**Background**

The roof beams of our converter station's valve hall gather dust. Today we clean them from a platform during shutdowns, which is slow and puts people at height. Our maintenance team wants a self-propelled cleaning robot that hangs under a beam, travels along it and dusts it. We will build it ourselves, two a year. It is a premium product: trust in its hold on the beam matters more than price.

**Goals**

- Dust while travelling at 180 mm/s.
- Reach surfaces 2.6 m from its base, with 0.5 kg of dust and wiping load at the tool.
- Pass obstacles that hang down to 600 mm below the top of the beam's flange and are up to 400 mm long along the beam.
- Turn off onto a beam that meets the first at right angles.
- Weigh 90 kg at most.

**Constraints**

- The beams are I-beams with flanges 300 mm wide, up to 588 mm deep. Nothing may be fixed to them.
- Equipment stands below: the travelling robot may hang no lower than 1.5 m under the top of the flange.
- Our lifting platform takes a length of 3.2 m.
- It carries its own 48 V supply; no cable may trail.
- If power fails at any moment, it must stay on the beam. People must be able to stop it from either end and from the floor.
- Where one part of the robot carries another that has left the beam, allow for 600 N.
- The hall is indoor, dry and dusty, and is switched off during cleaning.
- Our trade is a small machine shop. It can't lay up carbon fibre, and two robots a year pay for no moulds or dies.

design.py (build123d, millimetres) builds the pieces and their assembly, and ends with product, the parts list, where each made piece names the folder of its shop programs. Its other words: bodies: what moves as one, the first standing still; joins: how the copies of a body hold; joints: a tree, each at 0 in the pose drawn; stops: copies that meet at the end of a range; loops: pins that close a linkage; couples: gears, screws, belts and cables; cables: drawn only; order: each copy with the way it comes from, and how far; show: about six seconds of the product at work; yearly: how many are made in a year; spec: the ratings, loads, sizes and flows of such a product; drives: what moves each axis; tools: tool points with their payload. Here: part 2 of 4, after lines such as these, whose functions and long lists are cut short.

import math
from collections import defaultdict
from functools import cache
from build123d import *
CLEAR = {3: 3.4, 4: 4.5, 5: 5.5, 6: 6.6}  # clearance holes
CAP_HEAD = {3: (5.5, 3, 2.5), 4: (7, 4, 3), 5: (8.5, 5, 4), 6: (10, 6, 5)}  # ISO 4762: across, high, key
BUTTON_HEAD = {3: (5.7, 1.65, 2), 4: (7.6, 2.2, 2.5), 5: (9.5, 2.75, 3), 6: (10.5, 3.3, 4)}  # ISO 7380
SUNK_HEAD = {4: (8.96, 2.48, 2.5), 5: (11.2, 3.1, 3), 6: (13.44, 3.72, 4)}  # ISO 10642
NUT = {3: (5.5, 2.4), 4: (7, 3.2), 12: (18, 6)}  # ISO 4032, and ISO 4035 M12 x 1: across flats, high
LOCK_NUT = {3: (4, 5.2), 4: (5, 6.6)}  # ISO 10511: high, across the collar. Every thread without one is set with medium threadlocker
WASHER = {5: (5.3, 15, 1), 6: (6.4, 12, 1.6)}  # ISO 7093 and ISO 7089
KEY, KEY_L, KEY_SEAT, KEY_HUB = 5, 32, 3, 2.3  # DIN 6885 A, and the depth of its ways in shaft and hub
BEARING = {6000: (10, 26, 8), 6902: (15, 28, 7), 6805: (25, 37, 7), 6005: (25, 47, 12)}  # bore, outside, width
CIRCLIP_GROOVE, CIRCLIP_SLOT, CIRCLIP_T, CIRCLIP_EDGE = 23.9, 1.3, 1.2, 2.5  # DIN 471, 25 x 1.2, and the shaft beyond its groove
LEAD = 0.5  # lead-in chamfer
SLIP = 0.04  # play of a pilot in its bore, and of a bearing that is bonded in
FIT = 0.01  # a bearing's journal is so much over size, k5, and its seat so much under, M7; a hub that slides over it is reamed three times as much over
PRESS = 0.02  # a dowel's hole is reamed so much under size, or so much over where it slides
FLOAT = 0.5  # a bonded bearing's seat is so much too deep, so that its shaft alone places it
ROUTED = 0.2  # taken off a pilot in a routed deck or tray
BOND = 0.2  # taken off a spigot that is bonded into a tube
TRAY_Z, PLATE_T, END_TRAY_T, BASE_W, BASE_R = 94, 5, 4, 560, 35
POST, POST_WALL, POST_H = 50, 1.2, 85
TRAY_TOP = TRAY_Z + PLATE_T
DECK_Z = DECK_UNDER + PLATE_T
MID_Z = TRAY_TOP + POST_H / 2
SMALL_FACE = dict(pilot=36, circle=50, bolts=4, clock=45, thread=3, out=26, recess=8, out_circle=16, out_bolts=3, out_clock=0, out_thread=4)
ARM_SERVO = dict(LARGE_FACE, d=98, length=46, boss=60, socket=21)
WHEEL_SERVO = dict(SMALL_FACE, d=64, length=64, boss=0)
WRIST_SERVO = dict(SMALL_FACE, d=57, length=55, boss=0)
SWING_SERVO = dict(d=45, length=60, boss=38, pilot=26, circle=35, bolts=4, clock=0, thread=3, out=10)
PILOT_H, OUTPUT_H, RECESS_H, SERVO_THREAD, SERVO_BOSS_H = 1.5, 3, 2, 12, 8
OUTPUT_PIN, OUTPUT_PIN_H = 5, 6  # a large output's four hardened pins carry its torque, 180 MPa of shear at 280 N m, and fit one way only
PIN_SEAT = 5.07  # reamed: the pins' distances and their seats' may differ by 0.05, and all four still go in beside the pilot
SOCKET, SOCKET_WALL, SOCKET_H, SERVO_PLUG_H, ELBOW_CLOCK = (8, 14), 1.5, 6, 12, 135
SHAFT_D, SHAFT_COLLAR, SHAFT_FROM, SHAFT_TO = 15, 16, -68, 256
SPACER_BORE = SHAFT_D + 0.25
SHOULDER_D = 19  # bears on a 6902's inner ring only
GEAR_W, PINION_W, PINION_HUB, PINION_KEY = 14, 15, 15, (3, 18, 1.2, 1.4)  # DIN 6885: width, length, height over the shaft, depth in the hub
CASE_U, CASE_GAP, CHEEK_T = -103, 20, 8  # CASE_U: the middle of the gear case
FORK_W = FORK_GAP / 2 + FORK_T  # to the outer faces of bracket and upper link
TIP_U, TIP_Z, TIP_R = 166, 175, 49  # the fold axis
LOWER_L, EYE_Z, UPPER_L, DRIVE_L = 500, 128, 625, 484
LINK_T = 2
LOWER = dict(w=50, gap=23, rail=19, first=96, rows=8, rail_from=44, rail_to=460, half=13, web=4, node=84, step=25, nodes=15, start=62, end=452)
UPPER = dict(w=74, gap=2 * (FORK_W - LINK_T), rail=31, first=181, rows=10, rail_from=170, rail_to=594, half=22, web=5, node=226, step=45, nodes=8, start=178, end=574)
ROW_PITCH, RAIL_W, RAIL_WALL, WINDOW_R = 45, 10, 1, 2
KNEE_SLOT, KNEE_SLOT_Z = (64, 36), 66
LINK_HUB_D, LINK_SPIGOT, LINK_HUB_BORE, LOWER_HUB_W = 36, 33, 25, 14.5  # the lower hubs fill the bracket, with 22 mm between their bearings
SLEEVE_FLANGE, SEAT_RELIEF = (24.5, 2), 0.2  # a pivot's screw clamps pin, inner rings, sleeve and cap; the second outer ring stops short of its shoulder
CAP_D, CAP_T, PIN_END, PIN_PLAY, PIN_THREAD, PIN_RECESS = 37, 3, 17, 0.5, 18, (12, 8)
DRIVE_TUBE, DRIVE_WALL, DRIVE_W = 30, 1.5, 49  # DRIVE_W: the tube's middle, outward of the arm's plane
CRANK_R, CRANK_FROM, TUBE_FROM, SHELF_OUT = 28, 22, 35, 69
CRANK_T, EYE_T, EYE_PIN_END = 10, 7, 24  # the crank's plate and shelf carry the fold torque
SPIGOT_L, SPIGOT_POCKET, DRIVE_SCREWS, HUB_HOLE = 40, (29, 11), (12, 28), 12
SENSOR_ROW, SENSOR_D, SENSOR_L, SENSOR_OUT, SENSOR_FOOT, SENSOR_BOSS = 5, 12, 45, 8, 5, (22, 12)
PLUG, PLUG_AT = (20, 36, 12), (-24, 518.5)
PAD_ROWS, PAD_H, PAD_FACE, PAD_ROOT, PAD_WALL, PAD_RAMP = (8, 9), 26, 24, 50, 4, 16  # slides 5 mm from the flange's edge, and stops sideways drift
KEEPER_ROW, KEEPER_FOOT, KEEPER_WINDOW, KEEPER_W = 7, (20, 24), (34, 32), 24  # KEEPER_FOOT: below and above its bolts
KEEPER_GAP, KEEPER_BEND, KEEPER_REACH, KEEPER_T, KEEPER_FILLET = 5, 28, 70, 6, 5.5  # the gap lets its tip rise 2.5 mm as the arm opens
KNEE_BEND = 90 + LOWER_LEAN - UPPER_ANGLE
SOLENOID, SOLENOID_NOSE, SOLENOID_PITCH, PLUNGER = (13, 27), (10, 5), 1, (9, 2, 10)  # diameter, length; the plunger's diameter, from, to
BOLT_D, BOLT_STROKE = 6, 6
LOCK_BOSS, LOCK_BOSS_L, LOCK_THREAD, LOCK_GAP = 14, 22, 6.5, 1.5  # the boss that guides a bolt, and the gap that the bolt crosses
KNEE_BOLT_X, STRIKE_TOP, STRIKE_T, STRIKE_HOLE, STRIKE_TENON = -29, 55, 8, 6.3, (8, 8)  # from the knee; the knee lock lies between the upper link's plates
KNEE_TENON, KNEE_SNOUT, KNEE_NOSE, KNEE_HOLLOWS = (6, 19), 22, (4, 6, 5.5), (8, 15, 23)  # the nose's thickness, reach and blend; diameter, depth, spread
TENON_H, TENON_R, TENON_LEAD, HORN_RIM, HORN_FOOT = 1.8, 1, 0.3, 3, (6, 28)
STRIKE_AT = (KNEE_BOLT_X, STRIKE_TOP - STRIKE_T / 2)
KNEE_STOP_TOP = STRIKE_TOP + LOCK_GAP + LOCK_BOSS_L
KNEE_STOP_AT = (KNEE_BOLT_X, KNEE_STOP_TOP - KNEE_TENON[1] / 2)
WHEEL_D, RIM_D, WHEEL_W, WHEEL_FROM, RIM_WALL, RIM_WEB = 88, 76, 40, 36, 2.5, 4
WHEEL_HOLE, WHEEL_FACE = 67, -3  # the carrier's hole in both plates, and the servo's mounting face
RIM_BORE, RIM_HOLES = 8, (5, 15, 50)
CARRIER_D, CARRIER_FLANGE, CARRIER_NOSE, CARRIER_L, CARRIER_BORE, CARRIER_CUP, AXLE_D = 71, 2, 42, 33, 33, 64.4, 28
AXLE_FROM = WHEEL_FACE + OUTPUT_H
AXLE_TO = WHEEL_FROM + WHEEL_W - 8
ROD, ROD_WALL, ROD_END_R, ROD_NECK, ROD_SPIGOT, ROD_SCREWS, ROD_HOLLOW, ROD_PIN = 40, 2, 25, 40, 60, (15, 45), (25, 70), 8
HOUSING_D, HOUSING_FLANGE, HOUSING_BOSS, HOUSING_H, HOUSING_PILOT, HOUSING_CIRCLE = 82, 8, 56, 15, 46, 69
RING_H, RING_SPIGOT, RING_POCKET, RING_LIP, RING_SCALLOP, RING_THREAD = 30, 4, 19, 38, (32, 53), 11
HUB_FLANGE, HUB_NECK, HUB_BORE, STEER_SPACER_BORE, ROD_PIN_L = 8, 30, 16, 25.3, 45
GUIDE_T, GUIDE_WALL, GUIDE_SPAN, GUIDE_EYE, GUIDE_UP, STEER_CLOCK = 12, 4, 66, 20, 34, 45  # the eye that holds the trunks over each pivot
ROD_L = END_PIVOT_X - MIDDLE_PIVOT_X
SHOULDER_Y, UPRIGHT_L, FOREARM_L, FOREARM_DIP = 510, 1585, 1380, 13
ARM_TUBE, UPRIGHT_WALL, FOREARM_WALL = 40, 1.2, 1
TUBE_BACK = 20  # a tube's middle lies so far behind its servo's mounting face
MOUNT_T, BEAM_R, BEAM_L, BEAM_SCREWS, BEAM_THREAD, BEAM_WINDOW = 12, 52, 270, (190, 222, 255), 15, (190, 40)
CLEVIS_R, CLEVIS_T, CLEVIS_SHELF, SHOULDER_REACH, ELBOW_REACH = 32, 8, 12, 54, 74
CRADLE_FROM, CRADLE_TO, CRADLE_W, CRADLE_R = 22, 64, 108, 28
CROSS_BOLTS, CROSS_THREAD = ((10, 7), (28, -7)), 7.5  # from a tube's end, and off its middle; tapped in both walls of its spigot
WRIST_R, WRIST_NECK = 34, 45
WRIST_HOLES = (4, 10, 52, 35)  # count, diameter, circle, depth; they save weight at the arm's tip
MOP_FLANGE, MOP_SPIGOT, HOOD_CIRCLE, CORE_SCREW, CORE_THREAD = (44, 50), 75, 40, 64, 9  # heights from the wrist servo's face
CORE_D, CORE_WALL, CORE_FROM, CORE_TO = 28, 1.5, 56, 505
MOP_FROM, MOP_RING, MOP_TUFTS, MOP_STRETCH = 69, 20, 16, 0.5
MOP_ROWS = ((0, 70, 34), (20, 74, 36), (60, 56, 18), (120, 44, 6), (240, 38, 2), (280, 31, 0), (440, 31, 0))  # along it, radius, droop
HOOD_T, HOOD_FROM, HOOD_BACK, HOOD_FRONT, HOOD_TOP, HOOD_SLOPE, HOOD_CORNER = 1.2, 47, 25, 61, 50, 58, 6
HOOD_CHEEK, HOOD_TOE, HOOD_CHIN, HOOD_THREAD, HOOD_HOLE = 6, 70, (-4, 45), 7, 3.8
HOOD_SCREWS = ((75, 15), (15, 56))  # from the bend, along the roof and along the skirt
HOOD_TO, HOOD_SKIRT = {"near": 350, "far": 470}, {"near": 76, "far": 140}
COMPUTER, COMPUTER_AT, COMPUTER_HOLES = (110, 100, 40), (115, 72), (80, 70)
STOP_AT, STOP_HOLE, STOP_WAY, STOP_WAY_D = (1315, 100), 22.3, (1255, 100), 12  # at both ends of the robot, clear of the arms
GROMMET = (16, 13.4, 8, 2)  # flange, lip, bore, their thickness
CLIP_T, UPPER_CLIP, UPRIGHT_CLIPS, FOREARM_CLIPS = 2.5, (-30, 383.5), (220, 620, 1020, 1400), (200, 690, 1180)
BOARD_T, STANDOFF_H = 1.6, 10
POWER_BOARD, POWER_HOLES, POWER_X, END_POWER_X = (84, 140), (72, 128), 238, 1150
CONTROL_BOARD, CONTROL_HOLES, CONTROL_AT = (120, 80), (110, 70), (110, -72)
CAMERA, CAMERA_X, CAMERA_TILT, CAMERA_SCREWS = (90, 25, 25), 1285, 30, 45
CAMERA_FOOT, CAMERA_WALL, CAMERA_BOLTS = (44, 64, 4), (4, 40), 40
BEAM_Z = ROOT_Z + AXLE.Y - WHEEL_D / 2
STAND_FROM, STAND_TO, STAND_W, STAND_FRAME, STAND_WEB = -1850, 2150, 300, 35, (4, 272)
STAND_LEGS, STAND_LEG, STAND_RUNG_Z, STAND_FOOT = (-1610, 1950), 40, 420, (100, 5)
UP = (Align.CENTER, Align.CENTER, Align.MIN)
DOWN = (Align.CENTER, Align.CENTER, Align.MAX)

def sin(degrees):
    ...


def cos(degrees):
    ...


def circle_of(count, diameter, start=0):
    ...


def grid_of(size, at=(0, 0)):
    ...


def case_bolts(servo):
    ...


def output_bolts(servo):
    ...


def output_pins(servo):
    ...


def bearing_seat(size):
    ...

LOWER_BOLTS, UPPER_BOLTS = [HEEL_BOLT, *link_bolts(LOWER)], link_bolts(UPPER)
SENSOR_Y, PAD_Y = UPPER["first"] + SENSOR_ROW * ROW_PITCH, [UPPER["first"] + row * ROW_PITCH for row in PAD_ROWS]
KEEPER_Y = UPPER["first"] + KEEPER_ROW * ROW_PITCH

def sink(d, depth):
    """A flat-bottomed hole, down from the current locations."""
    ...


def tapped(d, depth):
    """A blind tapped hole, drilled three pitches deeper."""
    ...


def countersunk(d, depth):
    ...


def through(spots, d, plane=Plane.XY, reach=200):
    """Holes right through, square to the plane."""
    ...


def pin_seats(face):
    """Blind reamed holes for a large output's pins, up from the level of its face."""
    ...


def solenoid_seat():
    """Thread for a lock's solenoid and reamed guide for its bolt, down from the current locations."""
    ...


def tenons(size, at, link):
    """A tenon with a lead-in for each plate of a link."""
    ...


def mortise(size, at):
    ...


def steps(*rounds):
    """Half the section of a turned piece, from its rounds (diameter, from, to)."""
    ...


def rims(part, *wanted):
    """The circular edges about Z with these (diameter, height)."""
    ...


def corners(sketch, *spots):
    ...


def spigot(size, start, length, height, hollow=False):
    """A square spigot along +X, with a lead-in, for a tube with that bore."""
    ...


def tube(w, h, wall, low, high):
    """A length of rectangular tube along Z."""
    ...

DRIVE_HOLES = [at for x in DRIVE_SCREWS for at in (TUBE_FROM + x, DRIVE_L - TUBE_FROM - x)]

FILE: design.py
def make_drive_tube():
    with BuildPart() as link:
        add(tube(DRIVE_TUBE, DRIVE_TUBE, DRIVE_WALL, TUBE_FROM, DRIVE_L - TUBE_FROM))
        with Locations(*[Plane.YZ.location * Pos(0, z) for z in DRIVE_HOLES]):
            sink(CLEAR[4], DRIVE_TUBE)
    return link.part


# ---- Lattice links

def lattice(link):
    """The zigzag of triangular windows of a link that runs along +Y."""
    half, step = link["half"], link["step"]
    nodes = [(half if k % 2 else -half, link["node"] + k * step) for k in range(link["nodes"])]
    rise = link["web"] / 2 * math.hypot(2 * half, step) / (2 * half)  # half a web, measured along the link
    with BuildSketch(mode=Mode.PRIVATE) as cuts:
        for x, y in nodes[1:-1]:
            points = [(-x, y - step + rise), (x - x * 2 * rise / step, y), (-x, y + step - rise)]
            Polygon(*(points if x > 0 else points[::-1]), align=None)
        first, last = sorted(nodes[:2], reverse=True), sorted(nodes[-2:])
        Polygon((-half, link["start"]), (half, link["start"]), *[(x, y - rise) for x, y in first], align=None)
        Polygon((half, link["end"]), (-half, link["end"]), *[(x, y + rise) for x, y in last], align=None)
        points = [(v.X, v.Y) for v in cuts.vertices() if link["start"] + 1 < v.Y < link["end"] - 1]
        fillet(corners(cuts, *[(x, y) for x in (-half, half) for y in (link["start"], link["end"])]), 0.75 * half)
        fillet(corners(cuts, *points), WINDOW_R)
    return cuts.sketch


def link_plate(link, length, bolts):
    with BuildPart(mode=Mode.PRIVATE) as plate:
        with BuildSketch():
            SlotCenterPoint((0, length / 2), (0, length), link["w"])
        extrude(amount=LINK_T / 2, both=True)
        extrude(lattice(link), LINK_T, both=True, mode=Mode.SUBTRACT)
        through(bolts, CLEAR[3])
    return plate.part


def knee_horn():
    """Reaches past the knee, between the upper link's plates, and carries the strike. Y runs along the straight arm's upper link."""
    end, out, inside, top = LOWER["w"] / 2, KNEE_BOLT_X - LOCK_BOSS / 2, KNEE_BOLT_X + LOCK_BOSS / 2, STRIKE_TOP + HORN_RIM
    heel, throat = (out, -HORN_FOOT[0]), (inside, STRIKE_TOP - STRIKE_T)
    with BuildSketch(mode=Mode.PRIVATE) as horn:
        Polygon((0, end - 1), throat, (inside, top), (out, top), heel, (1 - end, -HORN_FOOT[1]), align=None)
        fillet(corners(horn, heel, throat), 6)
        fillet(horn.vertices().group_by(Axis.Y)[-1], HORN_RIM)
        add(mortise(STRIKE_TENON, STRIKE_AT), mode=Mode.SUBTRACT)
    return horn.sketch


def make_lower_plate():
    with BuildPart() as plate:
        add(link_plate(LOWER, LOWER_L, LOWER_BOLTS))
        extrude(Pos(0, LOWER_L) * Rot(0, 0, -KNEE_BEND) * knee_horn(), LINK_T / 2, both=True)
        through([(0, 0), (0, LOWER_L)], LINK_SPIGOT)
    return plate.part


def make_upper_plate():
    with BuildPart() as plate:
        add(link_plate(UPPER, UPPER_L, UPPER_BOLTS))
        with BuildSketch():
            with Locations((0, KNEE_SLOT_Z)):
                SlotOverall(*KNEE_SLOT, rotation=90)
            add(mortise(KNEE_TENON, KNEE_STOP_AT))
        extrude(amount=LINK_T, both=True, mode=Mode.SUBTRACT)
        through([(0, 0)], SHOULDER_D)
        through([(0, EYE_Z)], LINK_SPIGOT)
        through([(0, UPPER_L)], WHEEL_HOLE)
    return plate.part


def make_knee_stop():
    """Bonded between the upper link's plates. Its nose meets the strike, which keeps the knee from snapping through, zeroes the fold encoder and lines the bolt up."""
    (thick, reach, blend), (hollow, deep, spread) = KNEE_NOSE, KNEE_HOLLOWS
    inside, under = KNEE_BOLT_X + LOCK_BOSS / 2, KNEE_STOP_TOP - LOCK_BOSS_L
    with BuildPart() as stop:
        with Locations((KNEE_BOLT_X, KNEE_STOP_TOP)):
            Box(LOCK_BOSS, KNEE_TENON[1], UPPER["gap"], align=(Align.CENTER, Align.MAX, Align.CENTER))
            Box(LOCK_BOSS, LOCK_BOSS_L, KNEE_SNOUT, align=(Align.CENTER, Align.MAX, Align.CENTER))
        with BuildSketch():
            with Locations((inside, under - reach)):
                Rectangle(thick, 2 * reach + blend, align=Align.MIN)
            with Locations((inside + blend, under + reach + blend)):
                Circle(blend, mode=Mode.SUBTRACT)
        extrude(amount=KNEE_SNOUT / 2, both=True)
        chamfer(stop.faces().sort_by(Axis.Y)[0].edges(), LEAD)
        add(tenons(KNEE_TENON, KNEE_STOP_AT, UPPER))
        with Locations(Plane((KNEE_BOLT_X, KNEE_STOP_TOP, 0), x_dir=(1, 0, 0), z_dir=(0, 1, 0))):
            solenoid_seat()
            with GridLocations(0, spread, 1, 2):
                sink(hollow, deep)
    return stop.part


def make_knee_strike():
    """Bonded between the lower link's horns. With the bolt in its hole, both links are one beam."""
    with BuildPart() as strike:
        Box(LOCK_BOSS, STRIKE_T, LOWER["gap"])
        add(tenons(STRIKE_TENON, (0, 0), LOWER))
        through([(0, 0)], STRIKE_HOLE, Plane.XZ)
    return strike.part


def rail(link, bolts):
    """A flat tube between a link's plates, along each edge"""
    with BuildPart(mode=Mode.PRIVATE) as edge:
        add(tube(RAIL_W, link["gap"], RAIL_WALL, link["rail_from"], link["rail_to"]))
        through([(0, z) for x, z in bolts if x < 0], CLEAR[3], Plane.XZ)
    return edge.part


def make_lower_rail():
    with BuildPart() as piece:
        add(rail(LOWER, LOWER_BOLTS))
    return piece.part


def make_upper_rail():
    with BuildPart() as piece:
        add(rail(UPPER, UPPER_BOLTS))
    return piece.part


def link_hub(link, outer):
    """Bonded into both plates of a link; holds two 6902."""
    seat, width = bearing_seat(6902)
    inner, pilot = link["gap"] / 2, LINK_SPIGOT - BOND
    with BuildPart(mode=Mode.PRIVATE) as hub:
        revolve(steps((LINK_HUB_D, -inner, inner), (pilot, -outer, outer)), Axis.Z)
        revolve(steps((LINK_HUB_BORE, -outer, outer), (seat, -outer, width - outer), (seat, outer - width - SEAT_RELIEF, outer)), Axis.Z, mode=Mode.SUBTRACT)
        chamfer(rims(hub, *[(d, z) for d in (seat, pilot) for z in (-outer, outer)]), LEAD)
    return hub.part


def hub_sleeve(outer):
    """Between the inner rings of a hub; its flange centres it until the pin is in."""
    half, (flange, thick) = outer - BEARING[6902][2], SLEEVE_FLANGE
    with BuildPart(mode=Mode.PRIVATE) as sleeve:
        revolve(steps((SHOULDER_D, -half, half), (flange, -thick / 2, thick / 2)), Axis.Z)
        through([(0, 0)], SPACER_BORE)
        chamfer(rims(sleeve, *[(d, z) for d in (SHOULDER_D, SPACER_BORE) for z in (-half, half)]), 0.3)
    return sleeve.part


def make_lower_hub():
    with BuildPart() as hub:
        add(link_hub(LOWER, LOWER_HUB_W))
    return hub.part


def make_eye_hub():
    with BuildPart() as hub:
        add(link_hub(UPPER, FORK_W))
    return hub.part


def make_lower_sleeve():
    with BuildPart() as sleeve:
        add(hub_sleeve(LOWER_HUB_W))
    return sleeve.part


def make_eye_sleeve():
    with BuildPart() as sleeve:
        add(hub_sleeve(FORK_W))
    return sleeve.part


def make_pivot_pin():
    """Root and knee; Z is w, the head lies on the inner plate. It slides through its bearings."""
    head, journal = -FORK_W - CAP_T, SHAFT_D - FIT
    with BuildPart() as pin:
        revolve(steps((CAP_D, head, -FORK_W), (SHOULDER_D - SLIP, head, -LOWER_HUB_W), (journal, head, PIN_END)), Axis.Z)
        revolve(steps((PIN_RECESS[0], head, head + PIN_RECESS[1])), Axis.Z, mode=Mode.SUBTRACT)
        chamfer(rims(pin, (CAP_D, head), (SHOULDER_D - SLIP, -LOWER_HUB_W), (journal, PIN_END)), LEAD)
        with Locations((0, 0, PIN_END)):
            tapped(6, PIN_THREAD)
    return pin.part


def make_pivot_cap():
    top = FORK_W + CAP_T
    with BuildPart() as cap:
        revolve(steps((CAP_D, FORK_W, top), (SHOULDER_D - SLIP, LOWER_HUB_W, top)), Axis.Z)
        revolve(steps((SHAFT_D + FIT, LOWER_HUB_W, PIN_END + PIN_PLAY)), Axis.Z, mode=Mode.SUBTRACT)
        chamfer(rims(cap, (CAP_D, top), (SHOULDER_D - SLIP, LOWER_HUB_W), (SHAFT_D + FIT, LOWER_HUB_W)), 0.3)
        with Locations((0, 0, top)):
            countersunk(6, top)
    return cap.part


def make_eye_pin():
    head, end, journal = -FORK_W - CAP_T, EYE_PIN_END, SHAFT_D - FIT
    with BuildPart() as pin:
        revolve(steps((SHOULDER_D, head, -FORK_W), (journal, head, end)), Axis.Z)
        revolve(steps((PIN_RECESS[0], head, head + PIN_RECESS[1])), Axis.Z, mode=Mode.SUBTRACT)
        chamfer(rims(pin, (SHOULDER_D, head), (journal, end)), LEAD)
        with Locations((0, 0, end)):
            tapped(6, PIN_THREAD)
    return pin.part


def make_sensor_bracket():
    with BuildPart() as bracket:
        with BuildSketch():
            RectangleRounded(UPPER["w"], SENSOR_BOSS[0] + 2, 4)
        extrude(amount=SENSOR_FOOT)
        Cylinder(SENSOR_BOSS[0] / 2, SENSOR_BOSS[1], align=UP)
        through([(0, 0)], SENSOR_D)  # tapped M12 x 1
        through(grid_of((2 * UPPER["rail"], 0)), CLEAR[3])
    return bracket.part


def make_flange_pad():
    """An arch on the upper link's inner face, with a ramp at its lower end. X runs up the link from the knee."""
    low, high = PAD_Y[0] - 6, PAD_Y[1] + 6
    with BuildPart() as pad:
        with BuildSketch(Plane.YZ.offset(low)) as section:
            Rectangle(UPPER["w"], SENSOR_FOOT, align=(Align.CENTER, Align.MIN))
            Polygon((-PAD_ROOT / 2, 0), (PAD_ROOT / 2, 0), (PAD_FACE / 2, PAD_H), (-PAD_FACE / 2, PAD_H), align=None)
            fillet(section.vertices().group_by(Axis.Y)[-1], 6)
            root, face, top = PAD_ROOT / 2 - PAD_WALL, PAD_FACE / 2 - PAD_WALL, PAD_H - PAD_WALL
            Polygon((-root, 0), (root, 0), (face, top), (-face, top), align=None, mode=Mode.SUBTRACT)
        extrude(amount=high - low)
        with BuildSketch(Plane.XZ):
            Polygon((low, PAD_H - PAD_RAMP), (low + PAD_RAMP, PAD_H), (low, PAD_H), align=None)
        extrude(amount=UPPER["w"], both=True, mode=Mode.SUBTRACT)
        through([(UPPER_L, 0)], CARRIER_D + 2)
        through([(y, x) for x, y in UPPER_BOLTS if y in PAD_Y], CLEAR[3] + 0.2)
    return pad.part


def make_flange_keeper():
    """A hook on the upper link's inner face that reaches under the flange, so that the wheel can't leave it. X runs up the link from the knee."""
    (below, above), (wide, deep) = KEEPER_FOOT, KEEPER_WINDOW
    low, high, top = KEEPER_Y - below, KEEPER_Y + above, UPPER_L - WHEEL_D / 2 - STAND_FRAME - KEEPER_GAP
    heel, bend = (high, SENSOR_FOOT), (top - KEEPER_T, KEEPER_BEND + KEEPER_T / 2)
    with BuildPart() as keeper:
        with BuildSketch():
            with Locations((low, 0)):
                Rectangle(high - low, UPPER["w"], align=(Align.MIN, Align.CENTER))
                RectangleRounded(2 * deep, wide, KEEPER_FILLET, mode=Mode.SUBTRACT)
        extrude(amount=SENSOR_FOOT)
        with BuildSketch(Plane.XZ) as hook:
            Polygon((high - 10, 0), (high + KEEPER_T, 0), (top, KEEPER_BEND), (top, KEEPER_REACH), (top - KEEPER_T, KEEPER_REACH), bend, heel, (high - 10, SENSOR_FOOT), align=None)
            fillet(corners(hook, bend, heel), KEEPER_FILLET)
        extrude(amount=KEEPER_W / 2, both=True)
        through([(y, x) for x, y in UPPER_BOLTS if y == KEEPER_Y], CLEAR[3])
    return keeper.part


# ---- Wheel

def make_wheel_carrier():
    """A cup round the servo, bonded into both plates of the link, which take the wheel's moment as a couple."""
    (_, outside, width), back, pilot = BEARING[6805], -2 * FORK_W, WHEEL_HOLE - BOND
    with BuildPart() as carrier:
        revolve(steps((pilot, back, 0), (CARRIER_D, 0, CARRIER_FLANGE), (CARRIER_NOSE, 0, CARRIER_L)), Axis.Z)
        revolve(steps((CARRIER_CUP, back, WHEEL_FACE), (WHEEL_SERVO["pilot"], back, WHEEL_FACE + 2), (CARRIER_BORE, back, CARRIER_L),
                      (outside + SLIP, CARRIER_L - width - FLOAT, CARRIER_L)), Axis.Z, mode=Mode.SUBTRACT)
        chamfer(rims(carrier, (pilot, back), (CARRIER_CUP, back), (WHEEL_SERVO["pilot"], WHEEL_FACE), (outside + SLIP, CARRIER_L), (CARRIER_D, CARRIER_FLANGE)), 0.3)
        through(case_bolts(WHEEL_SERVO), CLEAR[3])
    return carrier.part


def make_wheel_axle():
    pilot, journal, tip = SMALL_FACE["recess"] - SLIP, BEARING[6805][0] + FIT, AXLE_FROM + 0.2 - RECESS_H
    with BuildPart() as axle:
        revolve(steps((pilot, tip, AXLE_FROM), (journal, AXLE_FROM, CARRIER_L), (AXLE_D - SLIP, CARRIER_L, AXLE_TO)), Axis.Z)
        chamfer(rims(axle, (pilot, tip), (journal, AXLE_FROM), (AXLE_D - SLIP, AXLE_TO)), 0.3)
        through(output_bolts(SMALL_FACE), CLEAR[4])
    return axle.part


def make_wheel_rim():
    end = WHEEL_FROM + WHEEL_W
    with BuildPart() as rim:
        revolve(steps((RIM_D - 0.1, WHEEL_FROM, end)), Axis.Z)
        inside = RIM_D - 2 * RIM_WALL
        revolve(steps((inside, WHEEL_FROM, AXLE_TO - 2), (AXLE_D, WHEEL_FROM, AXLE_TO), (inside, AXLE_TO + RIM_WEB, end), (RIM_BORE, WHEEL_FROM, end)), Axis.Z, mode=Mode.SUBTRACT)
        chamfer(rims(rim, (RIM_D - 0.1, WHEEL_FROM), (RIM_D - 0.1, end), (AXLE_D, AXLE_TO - 2)), LEAD)
        through(circle_of(RIM_HOLES[0], RIM_HOLES[2]), RIM_HOLES[1])
        through(output_bolts(SMALL_FACE), CLEAR[4])
    return rim.part


def make_tyre():
    with BuildPart() as tyre:
        revolve(steps((WHEEL_D, WHEEL_FROM, WHEEL_FROM + WHEEL_W)), Axis.Z)
        fillet(tyre.edges().filter_by(GeomType.CIRCLE), 3)
        through([(0, 0)], RIM_D)
    return tyre.part


# ---- Steering

STEER_FACE_Z = DECK_Z + RING_H  # the steering servos' mounting face
STEER_OUT_Z = STEER_FACE_Z - OUTPUT_H
FOOT_BEARING_Z = TRAY_TOP + HOUSING_H - BEARING[6005][2]  # its underside


def make_steering_ring():
    """Lifts the servo off the deck and holds the shaft's upper bearing; the servo lies at z = 0."""
    seat, width = bearing_seat(6005)
    pilot, top, bolts = ARM_SERVO["pilot"], RING_H + RING_SPIGOT, ARM_SERVO["bolts"]
    with BuildPart() as ring:
        with BuildSketch():
            Circle(ARM_SERVO["d"] / 2)
            with PolarLocations(RING_SCALLOP[1], bolts, 180 / bolts):
                Circle(RING_SCALLOP[0] / 2, mode=Mode.SUBTRACT)
        extrude(amount=RING_H)
        revolve(steps((pilot - ROUTED, RING_H, top)), Axis.Z)
        revolve(steps((pilot, 0, RING_POCKET), (seat, 0, RING_POCKET + width), (RING_LIP, 0, top)), Axis.Z, mode=Mode.SUBTRACT)
        chamfer(rims(ring, (pilot, 0), (seat, RING_POCKET), (pilot - ROUTED, top)), LEAD)
        with Locations(*[Plane((x, y, z), z_dir=(0, 0, way)) for x, y in case_bolts(ARM_SERVO) for z, way in ((0, -1), (RING_H, 1))]):
            tapped(4, RING_THREAD)
    return ring.part

def make_steering_shaft():
    """Bolts to the servo's output flange at z = 0. It slides in its bearings: with circlip and rod pin out, servo and shaft lift out from above."""
    pilot, tip, journal = ARM_SERVO["recess"] - SLIP, 0.2 - RECESS_H, BEARING[6005][0] - FIT
    groove = STEER_OUT_Z - FOOT_BEARING_Z
    end = groove + CIRCLIP_SLOT + CIRCLIP_EDGE
    with BuildPart() as shaft:
        revolve(steps((pilot, tip, 0), (ARM_SERVO["out"], 0, HUB_FLANGE), (HUB_NECK, 0, RING_POCKET - OUTPUT_H), (journal, 0, end)), Axis.Z)
        chamfer(rims(shaft, (pilot, tip), (ARM_SERVO["out"], HUB_FLANGE), (journal, end)), LEAD)
        with BuildSketch(Plane.XZ):
            with Locations((CIRCLIP_GROOVE / 2, groove)):
                Rectangle(1, CIRCLIP_SLOT, align=Align.MIN)
        revolve(axis=Axis.Z, mode=Mode.SUBTRACT)
        through([(0, 0)], HUB_BORE)
        through(output_bolts(ARM_SERVO), CLEAR[5])
        through(output_pins(ARM_SERVO), PIN_SEAT)
        through([(0, STEER_OUT_Z - MID_Z)], ROD_PIN, Plane.XZ)
    return shaft.part


def steering_spacer(length):
    with BuildPart(mode=Mode.PRIVATE) as spacer:
        revolve(steps((HUB_NECK, 0, length)), Axis.Z)
        through([(0, 0)], STEER_SPACER_BORE)
        chamfer(spacer.edges().filter_by(GeomType.CIRCLE), 0.3)
    return spacer.part


def make_foot_spacer():
    """Between rod end and foot bearing, which it keeps on its seat."""
    with BuildPart() as spacer:
        add(steering_spacer(MID_Z - ROD / 2 - TRAY_TOP - HOUSING_H))
    return spacer.part


def make_head_spacer():
    """The rod end stops against it, with the holes for its pin in line."""
    with BuildPart() as spacer:
        add(steering_spacer(STEER_FACE_Z - RING_POCKET - BEARING[6005][2] - MID_Z - ROD / 2))
    return spacer.part


def make_trunk_guide():
    """A bridge over a steering servo's back. The leads are tied to its eye, which lies along X, on the pivot's axis."""
    under, reach = GUIDE_UP - GUIDE_EYE / 2 - GUIDE_WALL, ARM_SERVO["d"] - 2
    with BuildPart() as guide:
        with BuildSketch(Plane.YZ) as profile:
            Rectangle(reach, GUIDE_WALL, align=(Align.CENTER, Align.MIN))
            Rectangle(GUIDE_SPAN + 2 * GUIDE_WALL, under + GUIDE_WALL, align=(Align.CENTER, Align.MIN))
            fillet(profile.vertices().group_by(Axis.Y)[-1], 3 + GUIDE_WALL)
            RectangleRounded(GUIDE_SPAN, 2 * under, 3, mode=Mode.SUBTRACT)
            with Locations((0, GUIDE_UP)):
                Circle(GUIDE_EYE / 2 + 3.5)
                Circle(GUIDE_EYE / 2, mode=Mode.SUBTRACT)
        extrude(amount=GUIDE_T / 2, both=True)
        fillet([e for e in guide.edges().filter_by(GeomType.CIRCLE) if abs(e.radius - GUIDE_EYE / 2) < 1e-3], 1.5)
        through(grid_of((0, ARM_SERVO["circle"])), CLEAR[4] + 0.3)
    return guide.part


def make_foot_housing():
    seat, width = bearing_seat(6005)
    pilot = HOUSING_PILOT - ROUTED
    with BuildPart() as housing:
        revolve(steps((pilot, -4, 0), (HOUSING_D, 0, HOUSING_FLANGE), (HOUSING_BOSS, 0, HOUSING_H)), Axis.Z)
        revolve(steps((RING_LIP, -4, HOUSING_H), (seat, HOUSING_H - width, HOUSING_H)), Axis.Z, mode=Mode.SUBTRACT)
        chamfer(rims(housing, (pilot, -4), (seat, HOUSING_H), (HOUSING_D, HOUSING_FLANGE), (HOUSING_BOSS, HOUSING_H)), LEAD)
        through(circle_of(4, HOUSING_CIRCLE, 45), 5)  # tapped M5
    return housing.part


def tube_head(radius, neck, size):
    """A round head with a neck as wide as its tube."""
    with BuildSketch(mode=Mode.PRIVATE) as head:
        Circle(radius)
        Rectangle(neck, size, align=(Align.MIN, Align.CENTER))
        fillet(corners(head, *grid_of((0, size), (math.sqrt(radius**2 - size**2 / 4), 0))), 12)
    return head.sketch


def make_rod_end():
    with BuildPart() as end:
        extrude(tube_head(ROD_END_R, ROD_NECK, ROD), ROD / 2, both=True)
        add(spigot(ROD - 2 * ROD_WALL, ROD_NECK, ROD_SPIGOT, 0))
        through([(0, 0)], BEARING[6005][0] + FIT)
        chamfer(rims(end, (BEARING[6005][0] + FIT, ROD / 2)), LEAD)
        through([(0, 0)], ROD_PIN, Plane.XZ)  # drilled: a spring pin takes up what the two holes differ
        with Locations(Plane.YZ.offset(ROD_NECK + ROD_SPIGOT)):
            sink(*ROD_HOLLOW)
        with Locations(*[(ROD_NECK + x, 0, ROD / 2) for x in ROD_SCREWS]):
            sink(6, ROD / 2)  # tapped M6
    return end.part


def make_steering_rod():
    """Of steel, so that 600 N at its end bend it less than 2.56 mm."""
    with BuildPart() as rod:
        add(tube(ROD, ROD, ROD_WALL, ROD_NECK, ROD_L - ROD_NECK))
        with Locations(*[Plane.YZ.location * Pos(0, z) * Rot(180, 0, 0) for x in ROD_SCREWS for z in (ROD_NECK + x, ROD_L - ROD_NECK - x)]):
            sink(CLEAR[6], ROD)
    return rod.part


# ---- Cleaning arms. Each fitting has its servo's mounting face at z = 0 and the output toward +Z

UPRIGHT_BORE, FOREARM_BORE = ARM_TUBE - 2 * UPRIGHT_WALL, ARM_TUBE - 2 * FOREARM_WALL
CLEVIS_FROM = MOUNT_T + 1
CLEVIS_TOP = CLEVIS_FROM + CLEVIS_T


def servo_seat():
    through([(0, 0)], ARM_SERVO["pilot"])
    with Locations(*[(x, y, MOUNT_T) for x, y in case_bolts(ARM_SERVO)]):
        countersunk(4, MOUNT_T)


def make_shoulder_beam():
    with BuildPart() as beam:
        with BuildSketch() as profile:
            Circle(BEAM_R)
            Rectangle(BEAM_L, POST_H, align=(Align.MIN, Align.CENTER))
            fillet(corners(profile, *grid_of((0, POST_H), (math.sqrt(BEAM_R**2 - POST_H**2 / 4), 0))), 20)
            with Locations((BEAM_L - 15 - BEAM_WINDOW[0] / 2, 0)):
                RectangleRounded(*BEAM_WINDOW, 12, mode=Mode.SUBTRACT)
        extrude(amount=MOUNT_T)
        servo_seat()
        with Locations(*[Plane((x, side * POST_H / 2, MOUNT_T / 2), z_dir=(0, side, 0)) for x in BEAM_SCREWS for side in (-1, 1)]):
            tapped(6, BEAM_THREAD)
    return beam.part


def clevis(reach, bore):
    """On a large servo's output; its shelf reaches back over the servo and carries the next tube along +X."""
    face, root = ARM_SERVO, reach + CLEVIS_SHELF
    with BuildPart(mode=Mode.PRIVATE) as fitting:
        with BuildSketch(Plane.XY.offset(CLEVIS_FROM)):
            Circle(CLEVIS_R)
            Rectangle(root, 2 * CLEVIS_R, align=(Align.MIN, Align.CENTER))
        extrude(amount=CLEVIS_T)
        with BuildSketch(Plane.YZ.offset(reach)) as shelf:
            with Locations((0, CLEVIS_TOP)):
                Rectangle(2 * CLEVIS_R, CLEVIS_TOP + face["length"], align=(Align.CENTER, Align.MAX))
            fillet(shelf.vertices().group_by(Axis.Y)[0], 18)
        extrude(amount=CLEVIS_SHELF)
        revolve(steps((face["out"], OUTPUT_H, CLEVIS_FROM), (face["recess"] - SLIP, OUTPUT_H + 0.2 - RECESS_H, OUTPUT_H)), Axis.Z)
        add(spigot(bore, root, SPIGOT_L, -TUBE_BACK, hollow=True))
        through(output_bolts(face), CLEAR[5])
        pin_seats(OUTPUT_H)
        through([(0, 0)], HUB_HOLE)
        through([(root + x, off - TUBE_BACK) for x, off in CROSS_BOLTS], 4, Plane.XZ)  # tapped M4
    return fitting.part


def make_shoulder_clevis():
    with BuildPart() as fitting:
        add(clevis(SHOULDER_REACH, UPRIGHT_BORE))
    return fitting.part


def make_elbow_clevis():
    with BuildPart() as fitting:
        add(clevis(ELBOW_REACH, FOREARM_BORE))
    return fitting.part


def make_elbow_cradle():
    with BuildPart() as cradle:
        with BuildSketch() as saddle:
            with Locations((CRADLE_FROM, 0)):
                Rectangle(CRADLE_TO - CRADLE_FROM, CRADLE_W, align=(Align.MIN, Align.CENTER))
            fillet(saddle.vertices().group_by(Axis.X)[-1], CRADLE_R)
            Circle(TIP_R + 2, mode=Mode.SUBTRACT)
        extrude(amount=-ARM_SERVO["length"])
        with BuildSketch() as ring:
            Rectangle(CRADLE_TO, CRADLE_W, align=(Align.MIN, Align.CENTER))
            fillet(ring.vertices().group_by(Axis.X)[-1], CRADLE_R)
            Circle(CRADLE_W / 2)
        extrude(amount=MOUNT_T)
        add(spigot(UPRIGHT_BORE, CRADLE_TO, SPIGOT_L, -TUBE_BACK, hollow=True))
        servo_seat()
        through([(CRADLE_TO + x, side * off) for x, off in CROSS_BOLTS for side in (-1, 1)], 4)  # tapped M4; one diagonal serves each side's arm
    return cradle.part


UPRIGHT_FROM, UPRIGHT_TO = SHOULDER_REACH + CLEVIS_SHELF, UPRIGHT_L - CRADLE_TO
FOREARM_FROM, FOREARM_TO = ELBOW_REACH + CLEVIS_SHELF, FOREARM_L - WRIST_NECK


def cross_holes(start, end):
    return [spot for x, off in CROSS_BOLTS for spot in ((off, start + x), (off, end - x))]


def make_upright():
    with BuildPart() as upright:
        add(tube(ARM_TUBE, ARM_TUBE, UPRIGHT_WALL, UPRIGHT_FROM, UPRIGHT_TO))
        through(cross_holes(UPRIGHT_FROM, UPRIGHT_TO), CLEAR[4], Plane.XZ)
    return upright.part


def make_forearm():
    with BuildPart() as forearm:
        add(tube(ARM_TUBE, ARM_TUBE, FOREARM_WALL, FOREARM_FROM, FOREARM_TO))
        through(cross_holes(FOREARM_FROM, FOREARM_TO), CLEAR[4], Plane.XZ)
    return forearm.part


def make_wrist_mount():
    seat, depth = BEARING[6805][1] + SLIP, BEARING[6805][2] + FLOAT
    with BuildPart() as mount:
        extrude(tube_head(WRIST_R, WRIST_NECK, ARM_TUBE), ARM_TUBE)
        add(spigot(FOREARM_BORE, WRIST_NECK, SPIGOT_L, ARM_TUBE / 2, hollow=True))
        revolve(steps((WRIST_SERVO["pilot"], 0, ARM_TUBE), (seat, ARM_TUBE - depth, ARM_TUBE)), Axis.Z, mode=Mode.SUBTRACT)
        chamfer(rims(mount, (seat, ARM_TUBE)), LEAD)
        with Locations(*[(x, y, ARM_TUBE) for x, y in circle_of(WRIST_HOLES[0], WRIST_HOLES[2])]):
            sink(WRIST_HOLES[1], WRIST_HOLES[3])
        through(case_bolts(WRIST_SERVO), CLEAR[3])
        through([(WRIST_NECK + x, ARM_TUBE / 2 + off) for x, off in CROSS_BOLTS], 4, Plane.XZ)  # tapped M4
    return mount.part


def make_mop_hub():
    pilot, journal, tip = SMALL_FACE["recess"] - SLIP, BEARING[6805][0] + FIT, OUTPUT_H + 0.2 - RECESS_H
    socket = CORE_D - 2 * CORE_WALL - BOND
    with BuildPart() as hub:
        revolve(steps((pilot, tip, OUTPUT_H), (journal, OUTPUT_H, ARM_TUBE), (AXLE_D, ARM_TUBE, MOP_FLANGE[0]), (HOOD_CIRCLE + 10, *MOP_FLANGE), (socket, MOP_FLANGE[1], MOP_SPIGOT)), Axis.Z)
        chamfer(rims(hub, (pilot, tip), (journal, OUTPUT_H), (socket, MOP_SPIGOT)), 0.3)
        through(output_bolts(SMALL_FACE), CLEAR[4])
        through(circle_of(3, HOOD_CIRCLE), 3)  # tapped M3
        with Locations(Plane((-socket / 2, 0, CORE_SCREW), z_dir=(-1, 0, 0))):
            tapped(4, CORE_THREAD)
    return hub.part


def make_mop_core():
    with BuildPart() as core:
        revolve(steps((CORE_D, CORE_FROM, CORE_TO)), Axis.Z)
        through([(0, 0)], CORE_D - 2 * CORE_WALL, reach=CORE_TO + 1)
        with Locations(Plane.YZ.location * Pos(0, CORE_SCREW)):
            sink(CLEAR[4], CORE_D)
    return core.part


def make_mop():
    """An elastic chenille sleeve that is pulled on and off its core. It droops toward -X where it overhangs the beam."""
    with BuildPart() as mop:
        rings = []
        for k, z in enumerate(range(0, MOP_ROWS[-1][0], MOP_RING)):
            (z0, *a), (z1, *b) = next(pair for pair in zip(MOP_ROWS, MOP_ROWS[1:]) if pair[1][0] > z)
            radius, droop = (p + (q - p) * (z - z0) / (z1 - z0) for p, q in zip(a, b))
            tips, roots = circle_of(2 * MOP_TUFTS, 2 * radius), circle_of(2 * MOP_TUFTS, 1.64 * radius)
            with BuildSketch(Plane.XY.offset(MOP_FROM + z), mode=Mode.PRIVATE) as ring:
                with Locations((-droop, 0)):
                    Polygon(*[(tips if (i + k) % 2 else roots)[i] for i in range(2 * MOP_TUFTS)], align=None)
            rings.append(ring.sketch)
        extrude(Sketch(rings), MOP_RING)
        with Locations((0, 0, CORE_TO)):
            sink(CORE_D - MOP_STRETCH, CORE_TO)
    return mop.part


# The hoods: X is up, and the skirt hangs toward +Y. Roof and skirt each have their way from the bend, and their outward normal
HOOD_BEND = Vector(HOOD_TOP, HOOD_FRONT)
ROOF, SKIRT = (Vector(0, -1), Vector(1, 0)), (Vector(-sin(HOOD_SLOPE), cos(HOOD_SLOPE)), Vector(cos(HOOD_SLOPE), sin(HOOD_SLOPE)))
HOOD_HOLES = [(HOOD_BEND + along * distance, out) for (along, out), row in zip((ROOF, SKIRT), HOOD_SCREWS) for distance in row]
HOOD_INSIDE = HOOD_BEND - Vector(1, sin(HOOD_SLOPE / 2) / cos(HOOD_SLOPE / 2)) * HOOD_T
HOOD_BORE, HOOD_CHEEK_Z = CORE_D - 2 * CORE_WALL + 0.2, MOP_FLANGE[1] + HOOD_CHEEK / 2


def make_hood_cheek():
    """Lies on the mop hub's flange; the hood is screwed to its edge."""
    bend, toe, heel, back = (HOOD_INSIDE.X, HOOD_INSIDE.Y), tuple(HOOD_INSIDE + SKIRT[0] * HOOD_TOE)[:2], (-HOOD_BACK, -HOOD_BACK), (HOOD_INSIDE.X, -HOOD_BACK)
    with BuildPart() as cheek:
        with BuildSketch() as outline:
            Polygon(back, bend, toe, HOOD_CHIN, (-HOOD_BACK, HOOD_BACK), heel, align=None)
            fillet(corners(outline, heel, (-HOOD_BACK, HOOD_BACK), HOOD_CHIN), 12)
            fillet(corners(outline, back, bend, toe), 3)
        extrude(amount=HOOD_CHEEK / 2, both=True)
        through([(0, 0)], HOOD_BORE)
        through(circle_of(3, HOOD_CIRCLE), CLEAR[3])
        with Locations(*[Plane(spot - out * HOOD_T, z_dir=out) for spot, out in HOOD_HOLES]):
            tapped(3, HOOD_THREAD)
    return cheek.part


def hood(side):
    """Roof and skirt, of one bent sheet."""
    t, back, hem = HOOD_T, Vector(HOOD_TOP, -HOOD_BACK), HOOD_BEND + SKIRT[0] * HOOD_SKIRT[side]
    with BuildPart(mode=Mode.PRIVATE) as sheet:
        with BuildSketch(Plane.XY.offset(HOOD_FROM)) as section:
            Polygon(back, HOOD_BEND, hem, hem - SKIRT[1] * t, HOOD_INSIDE, back - ROOF[1] * t, align=None)
            fillet(corners(section, (HOOD_INSIDE.X, HOOD_INSIDE.Y)), t)
            fillet(corners(section, (HOOD_TOP + t, HOOD_FRONT)), 2 * t)
        extrude(amount=HOOD_TO[side] - HOOD_FROM)
        fillet([edge for edge in sheet.edges().filter_by(GeomType.LINE) if abs(edge.length - t) < 1e-3], HOOD_CORNER)
        for spot, out in HOOD_HOLES:
            through([(0, 0)], HOOD_HOLE, Plane(spot + Vector(0, 0, HOOD_CHEEK_Z), z_dir=out), reach=2 * t)
    return sheet.part


def make_near_hood():
    with BuildPart() as piece:
        add(hood("near"))
    return piece.part


def make_far_hood():
    with BuildPart() as piece:
        add(mirror(hood("far"), Plane.XZ, mode=Mode.PRIVATE))
    return piece.part


# ---- Boards and sensor brackets

def board(size, holes):
    with BuildPart(mode=Mode.PRIVATE) as bare:
        Box(*size, BOARD_T, align=UP)
        through(grid_of(holes), 3.2)
    return bare.part


def make_power_board():
    with BuildPart() as piece:
        add(board(POWER_BOARD, POWER_HOLES))
    return piece.part


def make_control_board():
    with BuildPart() as piece:
        add(board(CONTROL_BOARD, CONTROL_HOLES))
    return piece.part


CAMERA_FACE = Plane((CAMERA_FOOT[0] / 2, 0, 0), x_dir=(0, 1, 0), z_dir=(cos(CAMERA_TILT), 0, sin(CAMERA_TILT)))  # its Y runs up the wall
CAMERA_UP = CAMERA_WALL[1] - CAMERA[1] / 2


def make_camera_bracket():
    length, width, t = CAMERA_FOOT
    wall, high = CAMERA_WALL
    top = (length / 2 - high * sin(CAMERA_TILT), high * cos(CAMERA_TILT))
    with BuildPart() as bracket:
        with BuildSketch(Plane.XZ) as section:
            back = (top[0] - wall * cos(CAMERA_TILT), top[1] - wall * sin(CAMERA_TILT))
            root = (back[0] + (back[1] - t) * sin(CAMERA_TILT) / cos(CAMERA_TILT), t)
            Polygon((-length / 2, 0), (length / 2, 0), top, back, root, (-length / 2, t), align=None)
            fillet(corners(section, root), 2)
        extrude(amount=width / 2, both=True)
        through(grid_of((0, CAMERA_BOLTS), (-length / 4, 0)), CLEAR[4] + 0.3, reach=t)
        through(grid_of((CAMERA_SCREWS, 0), (0, CAMERA_UP)), CLEAR[3] + 0.2, CAMERA_FACE, reach=wall + 1)
    return bracket.part


# ---- Bought units

def socket_of(servo):
    """The floor of a servo's socket, in its back or its side; Z points out of it."""
    if servo["boss"]:
        return Plane((servo.get("socket", 0), 0, -servo["length"] - servo.get("motor", 0) - SERVO_BOSS_H - 1), x_dir=(1, 0, 0), z_dir=(0, 0, -1))
    return Plane((servo["d"] / 2 + 1, 0, 10 - servo["length"]), x_dir=(0, 0, 1), z_dir=(1, 0, 0))


def make_servo_case(servo):
    """Mounting face at z = 0. Inside: brushless motor, brake, gearing, output bearing, encoder and CAN driver."""
    d, length, boss, out = servo["d"], servo["length"], servo["boss"], servo["out"]
    back = length + servo.get("motor", 0)
    with BuildPart() as case:
        revolve(steps((d, -length, 0), (servo["pilot"], 0, PILOT_H)), Axis.Z)
        chamfer(rims(case, (d, -length)), 1)
        if "motor" in servo:
            revolve(steps((servo["pilot"], -back, -length)), Axis.Z)
            chamfer(rims(case, (servo["pilot"], -back)), 1.5)
        with BuildSketch(Plane.XZ):  # the seams between gear, motor and brake
            with Locations((d / 2, -0.3 * length), (d / 2, -0.75 * length)):
                Rectangle(1, 1)
        revolve(axis=Axis.Z, mode=Mode.SUBTRACT)
        if boss:
            revolve(steps((boss, -back - SERVO_BOSS_H, -back)), Axis.Z)
        else:
            revolve(steps((20.2, -length, 0)), Axis.Z, mode=Mode.SUBTRACT)
        with Locations(socket_of(servo)):  # keyed socket for power and CAN
            with Locations((0, 0, SOCKET_H - 1)):
                Box(*[size + 2 * SOCKET_WALL for size in SOCKET], SOCKET_H + 2, align=DOWN)
            Box(*SOCKET, SOCKET_H, align=UP, mode=Mode.SUBTRACT)
        revolve(steps((out + 0.2, -14, PILOT_H), (out + 6.2, -11.1, -5.9)), Axis.Z, mode=Mode.SUBTRACT)
        with Locations(*case_bolts(servo)):
            sink(CLEAR[servo["thread"]], length) if "through" in servo else sink(servo["thread"], SERVO_THREAD)
    return case.part


def make_servo_output(servo):
    with BuildPart() as output:
        revolve(steps((servo["out"], -13.9, OUTPUT_H), (servo["out"] + 6, -11, -6)), Axis.Z)
        if not servo["boss"]:
            revolve(steps((20, 1 - servo["length"], 0)), Axis.Z)
        with Locations((0, 0, OUTPUT_H)):
            sink(servo["recess"], RECESS_H)
            with Locations(*output_bolts(servo)):
                sink(servo["out_thread"], SERVO_THREAD)
        for x, y in output_pins(servo):
            add(Pos(x, y, OUTPUT_H - 1) * make_dowel(OUTPUT_PIN, OUTPUT_PIN_H + 1))
    return output.part


def make_swing_servo_shaft():
    """With its collar and its key."""
    d, end = SWING_SERVO["out"] - PRESS, 2 * CHEEK_T + CASE_GAP
    with BuildPart() as shaft:
        revolve(steps((d, -13.9, end), (d + 6, -11, -6), (d + 3, PILOT_H + 0.5, CHEEK_T)), Axis.Z)
        chamfer(rims(shaft, (d, end)), LEAD)
        with BuildSketch(Plane.YZ):
            with Locations((0, end / 2)):
                SlotOverall(PINION_KEY[1], PINION_KEY[0], rotation=90)
        extrude(amount=d / 2 + PINION_KEY[2])
    return shaft.part


def make_servo_plug():
    with BuildPart() as plug:
        Box(*SOCKET, SERVO_PLUG_H, align=UP)
        with Locations((0, 0, SOCKET_H - 1)):
            Box(SOCKET[0] + 4, SOCKET[1] + 6, SERVO_PLUG_H - SOCKET_H + 1, align=UP)
    return plug.part


def make_solenoid_case():
    """Its shoulder lies at z = 0 and its nose points to -Z. Inside: coil and spring."""
    d, low, high = PLUNGER
    with BuildPart() as case:
        revolve(steps((SOLENOID[0], 0, SOLENOID[1]), (SOLENOID_NOSE[0], -SOLENOID_NOSE[1], 0)), Axis.Z)
        chamfer(rims(case, SOLENOID, (SOLENOID_NOSE[0], -SOLENOID_NOSE[1])), LEAD)
        revolve(steps((BOLT_D + 0.2, -SOLENOID_NOSE[1], low), (d + 0.2, low, high + BOLT_STROKE)), Axis.Z, mode=Mode.SUBTRACT)
    return case.part


def make_solenoid_bolt():
    """Shot; drawn back, its tip is flush with the boss."""
    d, tip = BOLT_D - SLIP, -LOCK_BOSS_L - BOLT_STROKE
    with BuildPart() as bolt:
        revolve(steps((d, tip, PLUNGER[1]), PLUNGER), Axis.Z)
        chamfer(rims(bolt, (d, tip)), LEAD)
    return bolt.part


def make_unit(size, holes, socket=(16, 10)):
    """A cased unit with tapped holes in its underside and two sockets on top."""
    with BuildPart() as case:
        Box(*size, align=UP)
        fillet(case.edges().filter_by(Axis.Z), 4)
        chamfer(case.edges().group_by(Axis.Z)[-1], 1)
        with Locations(*[(x, y, 0) for x, y in grid_of(holes)]):
            Cylinder(2, 8, align=UP, mode=Mode.SUBTRACT)
        with Locations(*[(side * (size[0] / 2 - 12), 0, size[2]) for side in (-1, 1)]):
            Box(socket[1], socket[0], 6, align=UP)
            with Locations((0, 0, 1)):
                Box(socket[1] - 2, socket[0] - 2, 6, align=UP, mode=Mode.SUBTRACT)
    return case.part


def make_computer():
    with BuildPart() as computer:
        add(make_unit(COMPUTER, COMPUTER_HOLES, (60, 10)))
        with Locations((0, 0, COMPUTER[2])):
            with GridLocations(8, 0, 8, 1):
                Box(4, COMPUTER[1], 16, mode=Mode.SUBTRACT)  # cooling fins
    return computer.part


def make_depth_camera():
    with BuildPart() as camera:
        with BuildSketch():
            SlotOverall(*CAMERA[:2])
        extrude(amount=CAMERA[2])
        with Locations(*[(x, 0, CAMERA[2]) for x in (-30, -12, 10, 30)]):
            sink(10, 1)  # lenses and projector
        with Locations(*grid_of((CAMERA_SCREWS, 0))):
            Cylinder(1.5, 6, align=UP, mode=Mode.SUBTRACT)
    return camera.part


def make_distance_sensor():
    with BuildPart() as sensor:
        revolve(steps((SENSOR_D, 0, SENSOR_L)), Axis.Z)
        with Locations((0, 0, SENSOR_L)):
            sink(9, 1)
    return sensor.part


def make_arm_plug():
    with BuildPart() as plug:
        Box(*PLUG, align=UP)
        with Locations((0, 0, PLUG[2])):
            Box(5, 14, 3, align=UP)  # latch
            Box(PLUG[0], 1, 1, align=DOWN, mode=Mode.SUBTRACT)
    return plug.part


STOP_D, STOP_COLLAR, STOP_COLLAR_H, STOP_HEAD, STOP_RISE, STOP_NECK, STOP_DEEP = 22, 29.5, 11, 40, 39, 13, 47


def make_stop_button():
    with BuildPart() as button:
        revolve(steps((STOP_D, -STOP_NECK, 0), (STOP_COLLAR, 0, STOP_COLLAR_H), (18, 0, STOP_RISE), (STOP_HEAD, 20, STOP_RISE)), Axis.Z)
        fillet(rims(button, (STOP_HEAD, STOP_RISE)), 9)
    return button.part


def make_stop_nut():
    with BuildPart() as nut:
        Cylinder(STOP_COLLAR / 2, 6, align=UP)
        through(circle_of(12, STOP_COLLAR), 3)
        through([(0, 0)], STOP_D)
    return nut.part


def make_stop_contacts():
    with BuildPart() as contacts:
        with Locations((0, 0, -STOP_NECK)):
            Box(STOP_COLLAR, STOP_COLLAR, 6, align=DOWN)
            with GridLocations(10, 0, 2, 1):
                Box(9.7, 38, STOP_DEEP - STOP_NECK, align=DOWN)
    return contacts.part


def make_test_stand():
    length, middle, leg_y = STAND_TO - STAND_FROM, (STAND_TO + STAND_FROM) / 2, STAND_W - STAND_LEG
    with BuildPart() as stand:
        with Locations((middle, 0, BEAM_Z)):
            Box(length, STAND_W, STAND_FRAME, align=DOWN)
            with Locations((0, 0, -3)):
                Box(length - 6, STAND_W - 6, STAND_FRAME, align=DOWN, mode=Mode.SUBTRACT)
            Box(length, *STAND_WEB, align=DOWN)
        for x in STAND_LEGS:
            with Locations(*grid_of((0, leg_y), (x, 0))):
                Box(STAND_LEG, STAND_LEG, BEAM_Z, align=UP)
                Box(STAND_FOOT[0], STAND_FOOT[0], STAND_FOOT[1], align=UP)
            with Locations((x, 0, STAND_RUNG_Z)):
                Box(STAND_LEG, leg_y, STAND_LEG)
    return stand.part


# ---- Standard parts

@cache
def make_screw(standard, d, length):
    across, high, key = {"ISO4762": CAP_HEAD, "ISO7380": BUTTON_HEAD, "ISO10642": SUNK_HEAD}[standard][d]
    sunk = standard == "ISO10642"
    with BuildPart() as screw:
        Cylinder(d / 2, length, align=DOWN)
        if sunk:
            Cone(d / 2, across / 2, high, align=DOWN)
        elif standard == "ISO7380":
            Cone(across / 2, 0.3 * across, high, align=UP)
        else:
            Cylinder(across / 2, high, align=UP)
        with BuildSketch(Plane.XY.offset(0 if sunk else high)):
            RegularPolygon(key / 2, 6, major_radius=False)
        extrude(amount=-0.6 * high, mode=Mode.SUBTRACT)
    return screw.part


@cache
def make_nut(d):
    with BuildPart() as nut:
        with BuildSketch():
            RegularPolygon(NUT[d][0] / 2, 6, major_radius=False)
            Circle(d / 2, mode=Mode.SUBTRACT)
        extrude(amount=NUT[d][1])
    return nut.part


def make_lock_nut(d):
    high, collar = LOCK_NUT[d]
    with BuildPart() as nut:
        add(make_nut(d))
        with Locations((0, 0, NUT[d][1])):
            Cone(collar / 2, 0.85 * collar / 2, high - NUT[d][1], align=UP)
        through([(0, 0)], d)
    return nut.part


def make_washer(d):
    bore, outside, thick = WASHER[d]
    with BuildPart() as washer:
        Cylinder(outside / 2, thick, align=UP)
        through([(0, 0)], bore)
    return washer.part


def make_dowel(d, length):
    with BuildPart() as dowel:
        Cylinder(d / 2, length, align=UP)
        chamfer(dowel.edges().filter_by(GeomType.CIRCLE), d / 10)
    return dowel.part


def make_key():
    with BuildPart() as key:
        with BuildSketch():
            SlotOverall(KEY_L, KEY)
        extrude(amount=KEY)
        chamfer(key.edges().group_by(Axis.Z)[0] + key.edges().group_by(Axis.Z)[-1], 0.3)
    return key.part


def make_spring_pin():
    """ISO 8752, as it sits in its hole."""
    with BuildPart() as pin:
        Cylinder(ROD_PIN / 2, ROD_PIN_L)
        chamfer(pin.edges().filter_by(GeomType.CIRCLE), 0.75)
        through([(0, 0)], ROD_PIN - 3)
        Box(ROD_PIN, 1, ROD_PIN_L, align=(Align.MIN, Align.CENTER, Align.CENTER), mode=Mode.SUBTRACT)
    return pin.part


def make_circlip():
    """As it sits in its groove, with its gap toward -Y."""
    inner, back, lug, gap, wide = CIRCLIP_GROOVE / 2, 3, 4.4, 4.2, 4
    with BuildPart() as ring:
        with BuildSketch():
            with Locations((0, 0.2 * back)):
                Circle(inner + 0.8 * back)
            Rectangle(gap + 2 * wide, inner + lug, align=(Align.CENTER, Align.MAX))
            Circle(inner + lug, mode=Mode.INTERSECT)
            Circle(inner, mode=Mode.SUBTRACT)
            Rectangle(gap, inner + 2 * lug, align=(Align.CENTER, Align.MAX), mode=Mode.SUBTRACT)
        extrude(amount=CIRCLIP_T)
        through(grid_of((gap + wide, 0), (0, -inner - 1.8)), 2)
    return ring.part


def make_ring(size, outer):
    bore, outside, width = BEARING[size]
    split = bore + 0.32 * (outside - bore)
    with BuildPart() as ring:
        Cylinder((outside if outer else split) / 2, width, align=UP)
        through([(0, 0)], split + 0.4 if outer else bore)
        chamfer(rims(ring, *[(outside if outer else bore, z) for z in (0, width)]), 0.3)
    return ring.part


def make_grommet():
    flange, lip, bore, thick = GROMMET
    with BuildPart() as grommet:
        revolve(steps((lip, -thick, 0), (STOP_WAY_D, 0, PLATE_T), (flange, PLATE_T, PLATE_T + thick)), Axis.Z)
        through([(0, 0)], bore)
    return grommet.part


def make_clip(base, loop):
    """An adhesive mount with its tie; the lead runs along X."""
    with BuildPart() as clip:
        Box(base, base, CLIP_T, align=UP)
        with BuildSketch(Plane.YZ):
            with Locations((0, CLIP_T + loop / 2)):
                Circle(loop / 2 + 1)
                Circle(loop / 2 + 0.1, mode=Mode.SUBTRACT)
        extrude(amount=1.5, both=True)
    return clip.part


def make_standoff():
    with BuildPart() as standoff:
        with BuildSketch():
            RegularPolygon(5.5 / 2, 6, major_radius=False)
            Circle(1.5, mode=Mode.SUBTRACT)
        extrude(amount=STANDOFF_H)
    return standoff.part


# ---- Layout: every copy with its place, its link, its joins and its step in the order of assembly

X, Y, Z = Vector(1, 0, 0), Vector(0, 1, 0), Vector(0, 0, 1)
places, bodies = defaultdict(list), defaultdict(list)
joins, joints, stops, loops, couples, drives, tools, cables = [], [], [], [], [], [], [], []


class Frame:
    """Axes in which a sub-assembly is laid out. They are left-handed for the mirrored arms, whose pieces are symmetric and only turned over."""

    def __init__(self, origin=(0, 0, 0), x=X, y=Y, z=Z):
        self.origin, self.axes = Vector(origin), (Vector(x), Vector(y), Vector(z))

    def way(self, v):
        return sum((axis * k for axis, k in zip(self.axes, Vector(v))), Vector())

    def back(self, v):
        return Vector(*(v.dot(axis) for axis in self.axes))

    def point(self, p):
        return self.origin + self.way(p)

    def sub(self, origin=(0, 0, 0), x=X, y=Y, z=Z):
        return Frame(self.point(origin), self.way(x), self.way(y), self.way(z))

    def turned(self, degrees):
        return self.sub(x=(cos(degrees), sin(degrees), 0), y=(-sin(degrees), cos(degrees), 0))

    def at(self, p=(0, 0, 0), z=Z, x=None):
        """The place of a piece that is symmetric about its XZ plane."""
        x = x if x is not None else Y if abs(Vector(z).X) > 0.9 else X
        return Plane(self.point(p), x_dir=self.way(x), z_dir=self.way(z)).location

    def flat(self, p=(0, 0, 0), x=X, y=Y):
        """The place of a plate, which is symmetric about its XY plane."""
        return Plane(self.point(p), x_dir=self.way(x), z_dir=self.way(x).cross(self.way(y))).location


def listed(v):
    return [round(k, 4) + 0.0 for k in v]

class Bench:
    """A sub-assembly: its steps in their order."""

    def __init__(self, name, frame, body):
        self.name, self.frame, self.body, self.steps = name, frame, body, []

    def copy(self, piece, place, body=None):
        places[piece].append(place)
        bodies[body or self.body].append(name := f"{piece}-{len(places[piece])}")
        return name

    def step(self, names, way, travel):
        self.steps.append({"put": names, "from": listed(self.frame.way(way)), "travel": travel} if self.steps else {"put": names})
        return list(names)

    def put(self, piece, spots, way=Z, travel=80, body=None):
        return self.step([self.copy(piece, spot, body) for spot in (spots if isinstance(spots, list) else [spots])], way, travel)

    def screws(self, piece, spots, way=Z, body=None):
        """Screws or nuts whose heads point that way."""
        length = int(piece.rpartition("x")[2]) if "x" in piece else 20
        return self.put(piece, [self.frame.at(p, way) for p in spots], way, length + 5, body)

    def dowels(self, piece, middles, way, body=None):
        length = int(piece.rpartition("x")[2])
        return self.put(piece, [self.frame.at(Vector(p) - way * length / 2, way) for p in middles], way, length + 15, body)

    def clips(self, piece, holder, f, spots, out, along):
        """Sticks cable clips on a face, which looks toward out in the frame f."""
        join("glue", holder, *self.put(piece, [f.at(p, out, along) for p in spots], self.frame.back(f.way(out)), 20))

    def bearing(self, size, face, way, housing, shaft_body, how="press"):
        """Sets a bearing into the housing; its near side ends at the point face. Gives the inner ring."""
        place = self.frame.at(face, -way)
        outer, inner = self.copy(f"Bearing {size} outer", place), self.copy(f"Bearing {size} inner", place, shaft_body)
        self.step([outer, inner], way, 40)
        joins.append([outer, housing, how])
        return inner

    def servo(self, kind, case, output, output_body, way=Z, travel=90):
        return self.step([self.copy(f"{kind} case", case), self.copy(f"{kind} output", output, output_body)], way, travel)

    def take(self, other, way=Z, travel=150, path=None):
        self.steps.append({"group": other.name, "steps": other.steps})
        if path:
            self.steps.append({"put": [f"@{other.name}"], "path": [listed(self.frame.way(move)) for move in path]})
        else:
            self.steps.append({"put": [f"@{other.name}"], "from": listed(self.frame.way(way)), "travel": travel})


def join(how, piece, *others):
    joins.extend([other, piece, how] for other in others)


def hinge(name, on, moves, at, axis, **more):
    joints.append({"name": name, "type": "hinge", "on": on, "moves": moves, "at": listed(at), "axis": listed(axis), **more})


def drive(name, by, rated, peak, speed, brake=True):
    drives.append({"joint": name, "by": by, "rated": rated, "peak": peak, "speed": speed, "brake": brake})
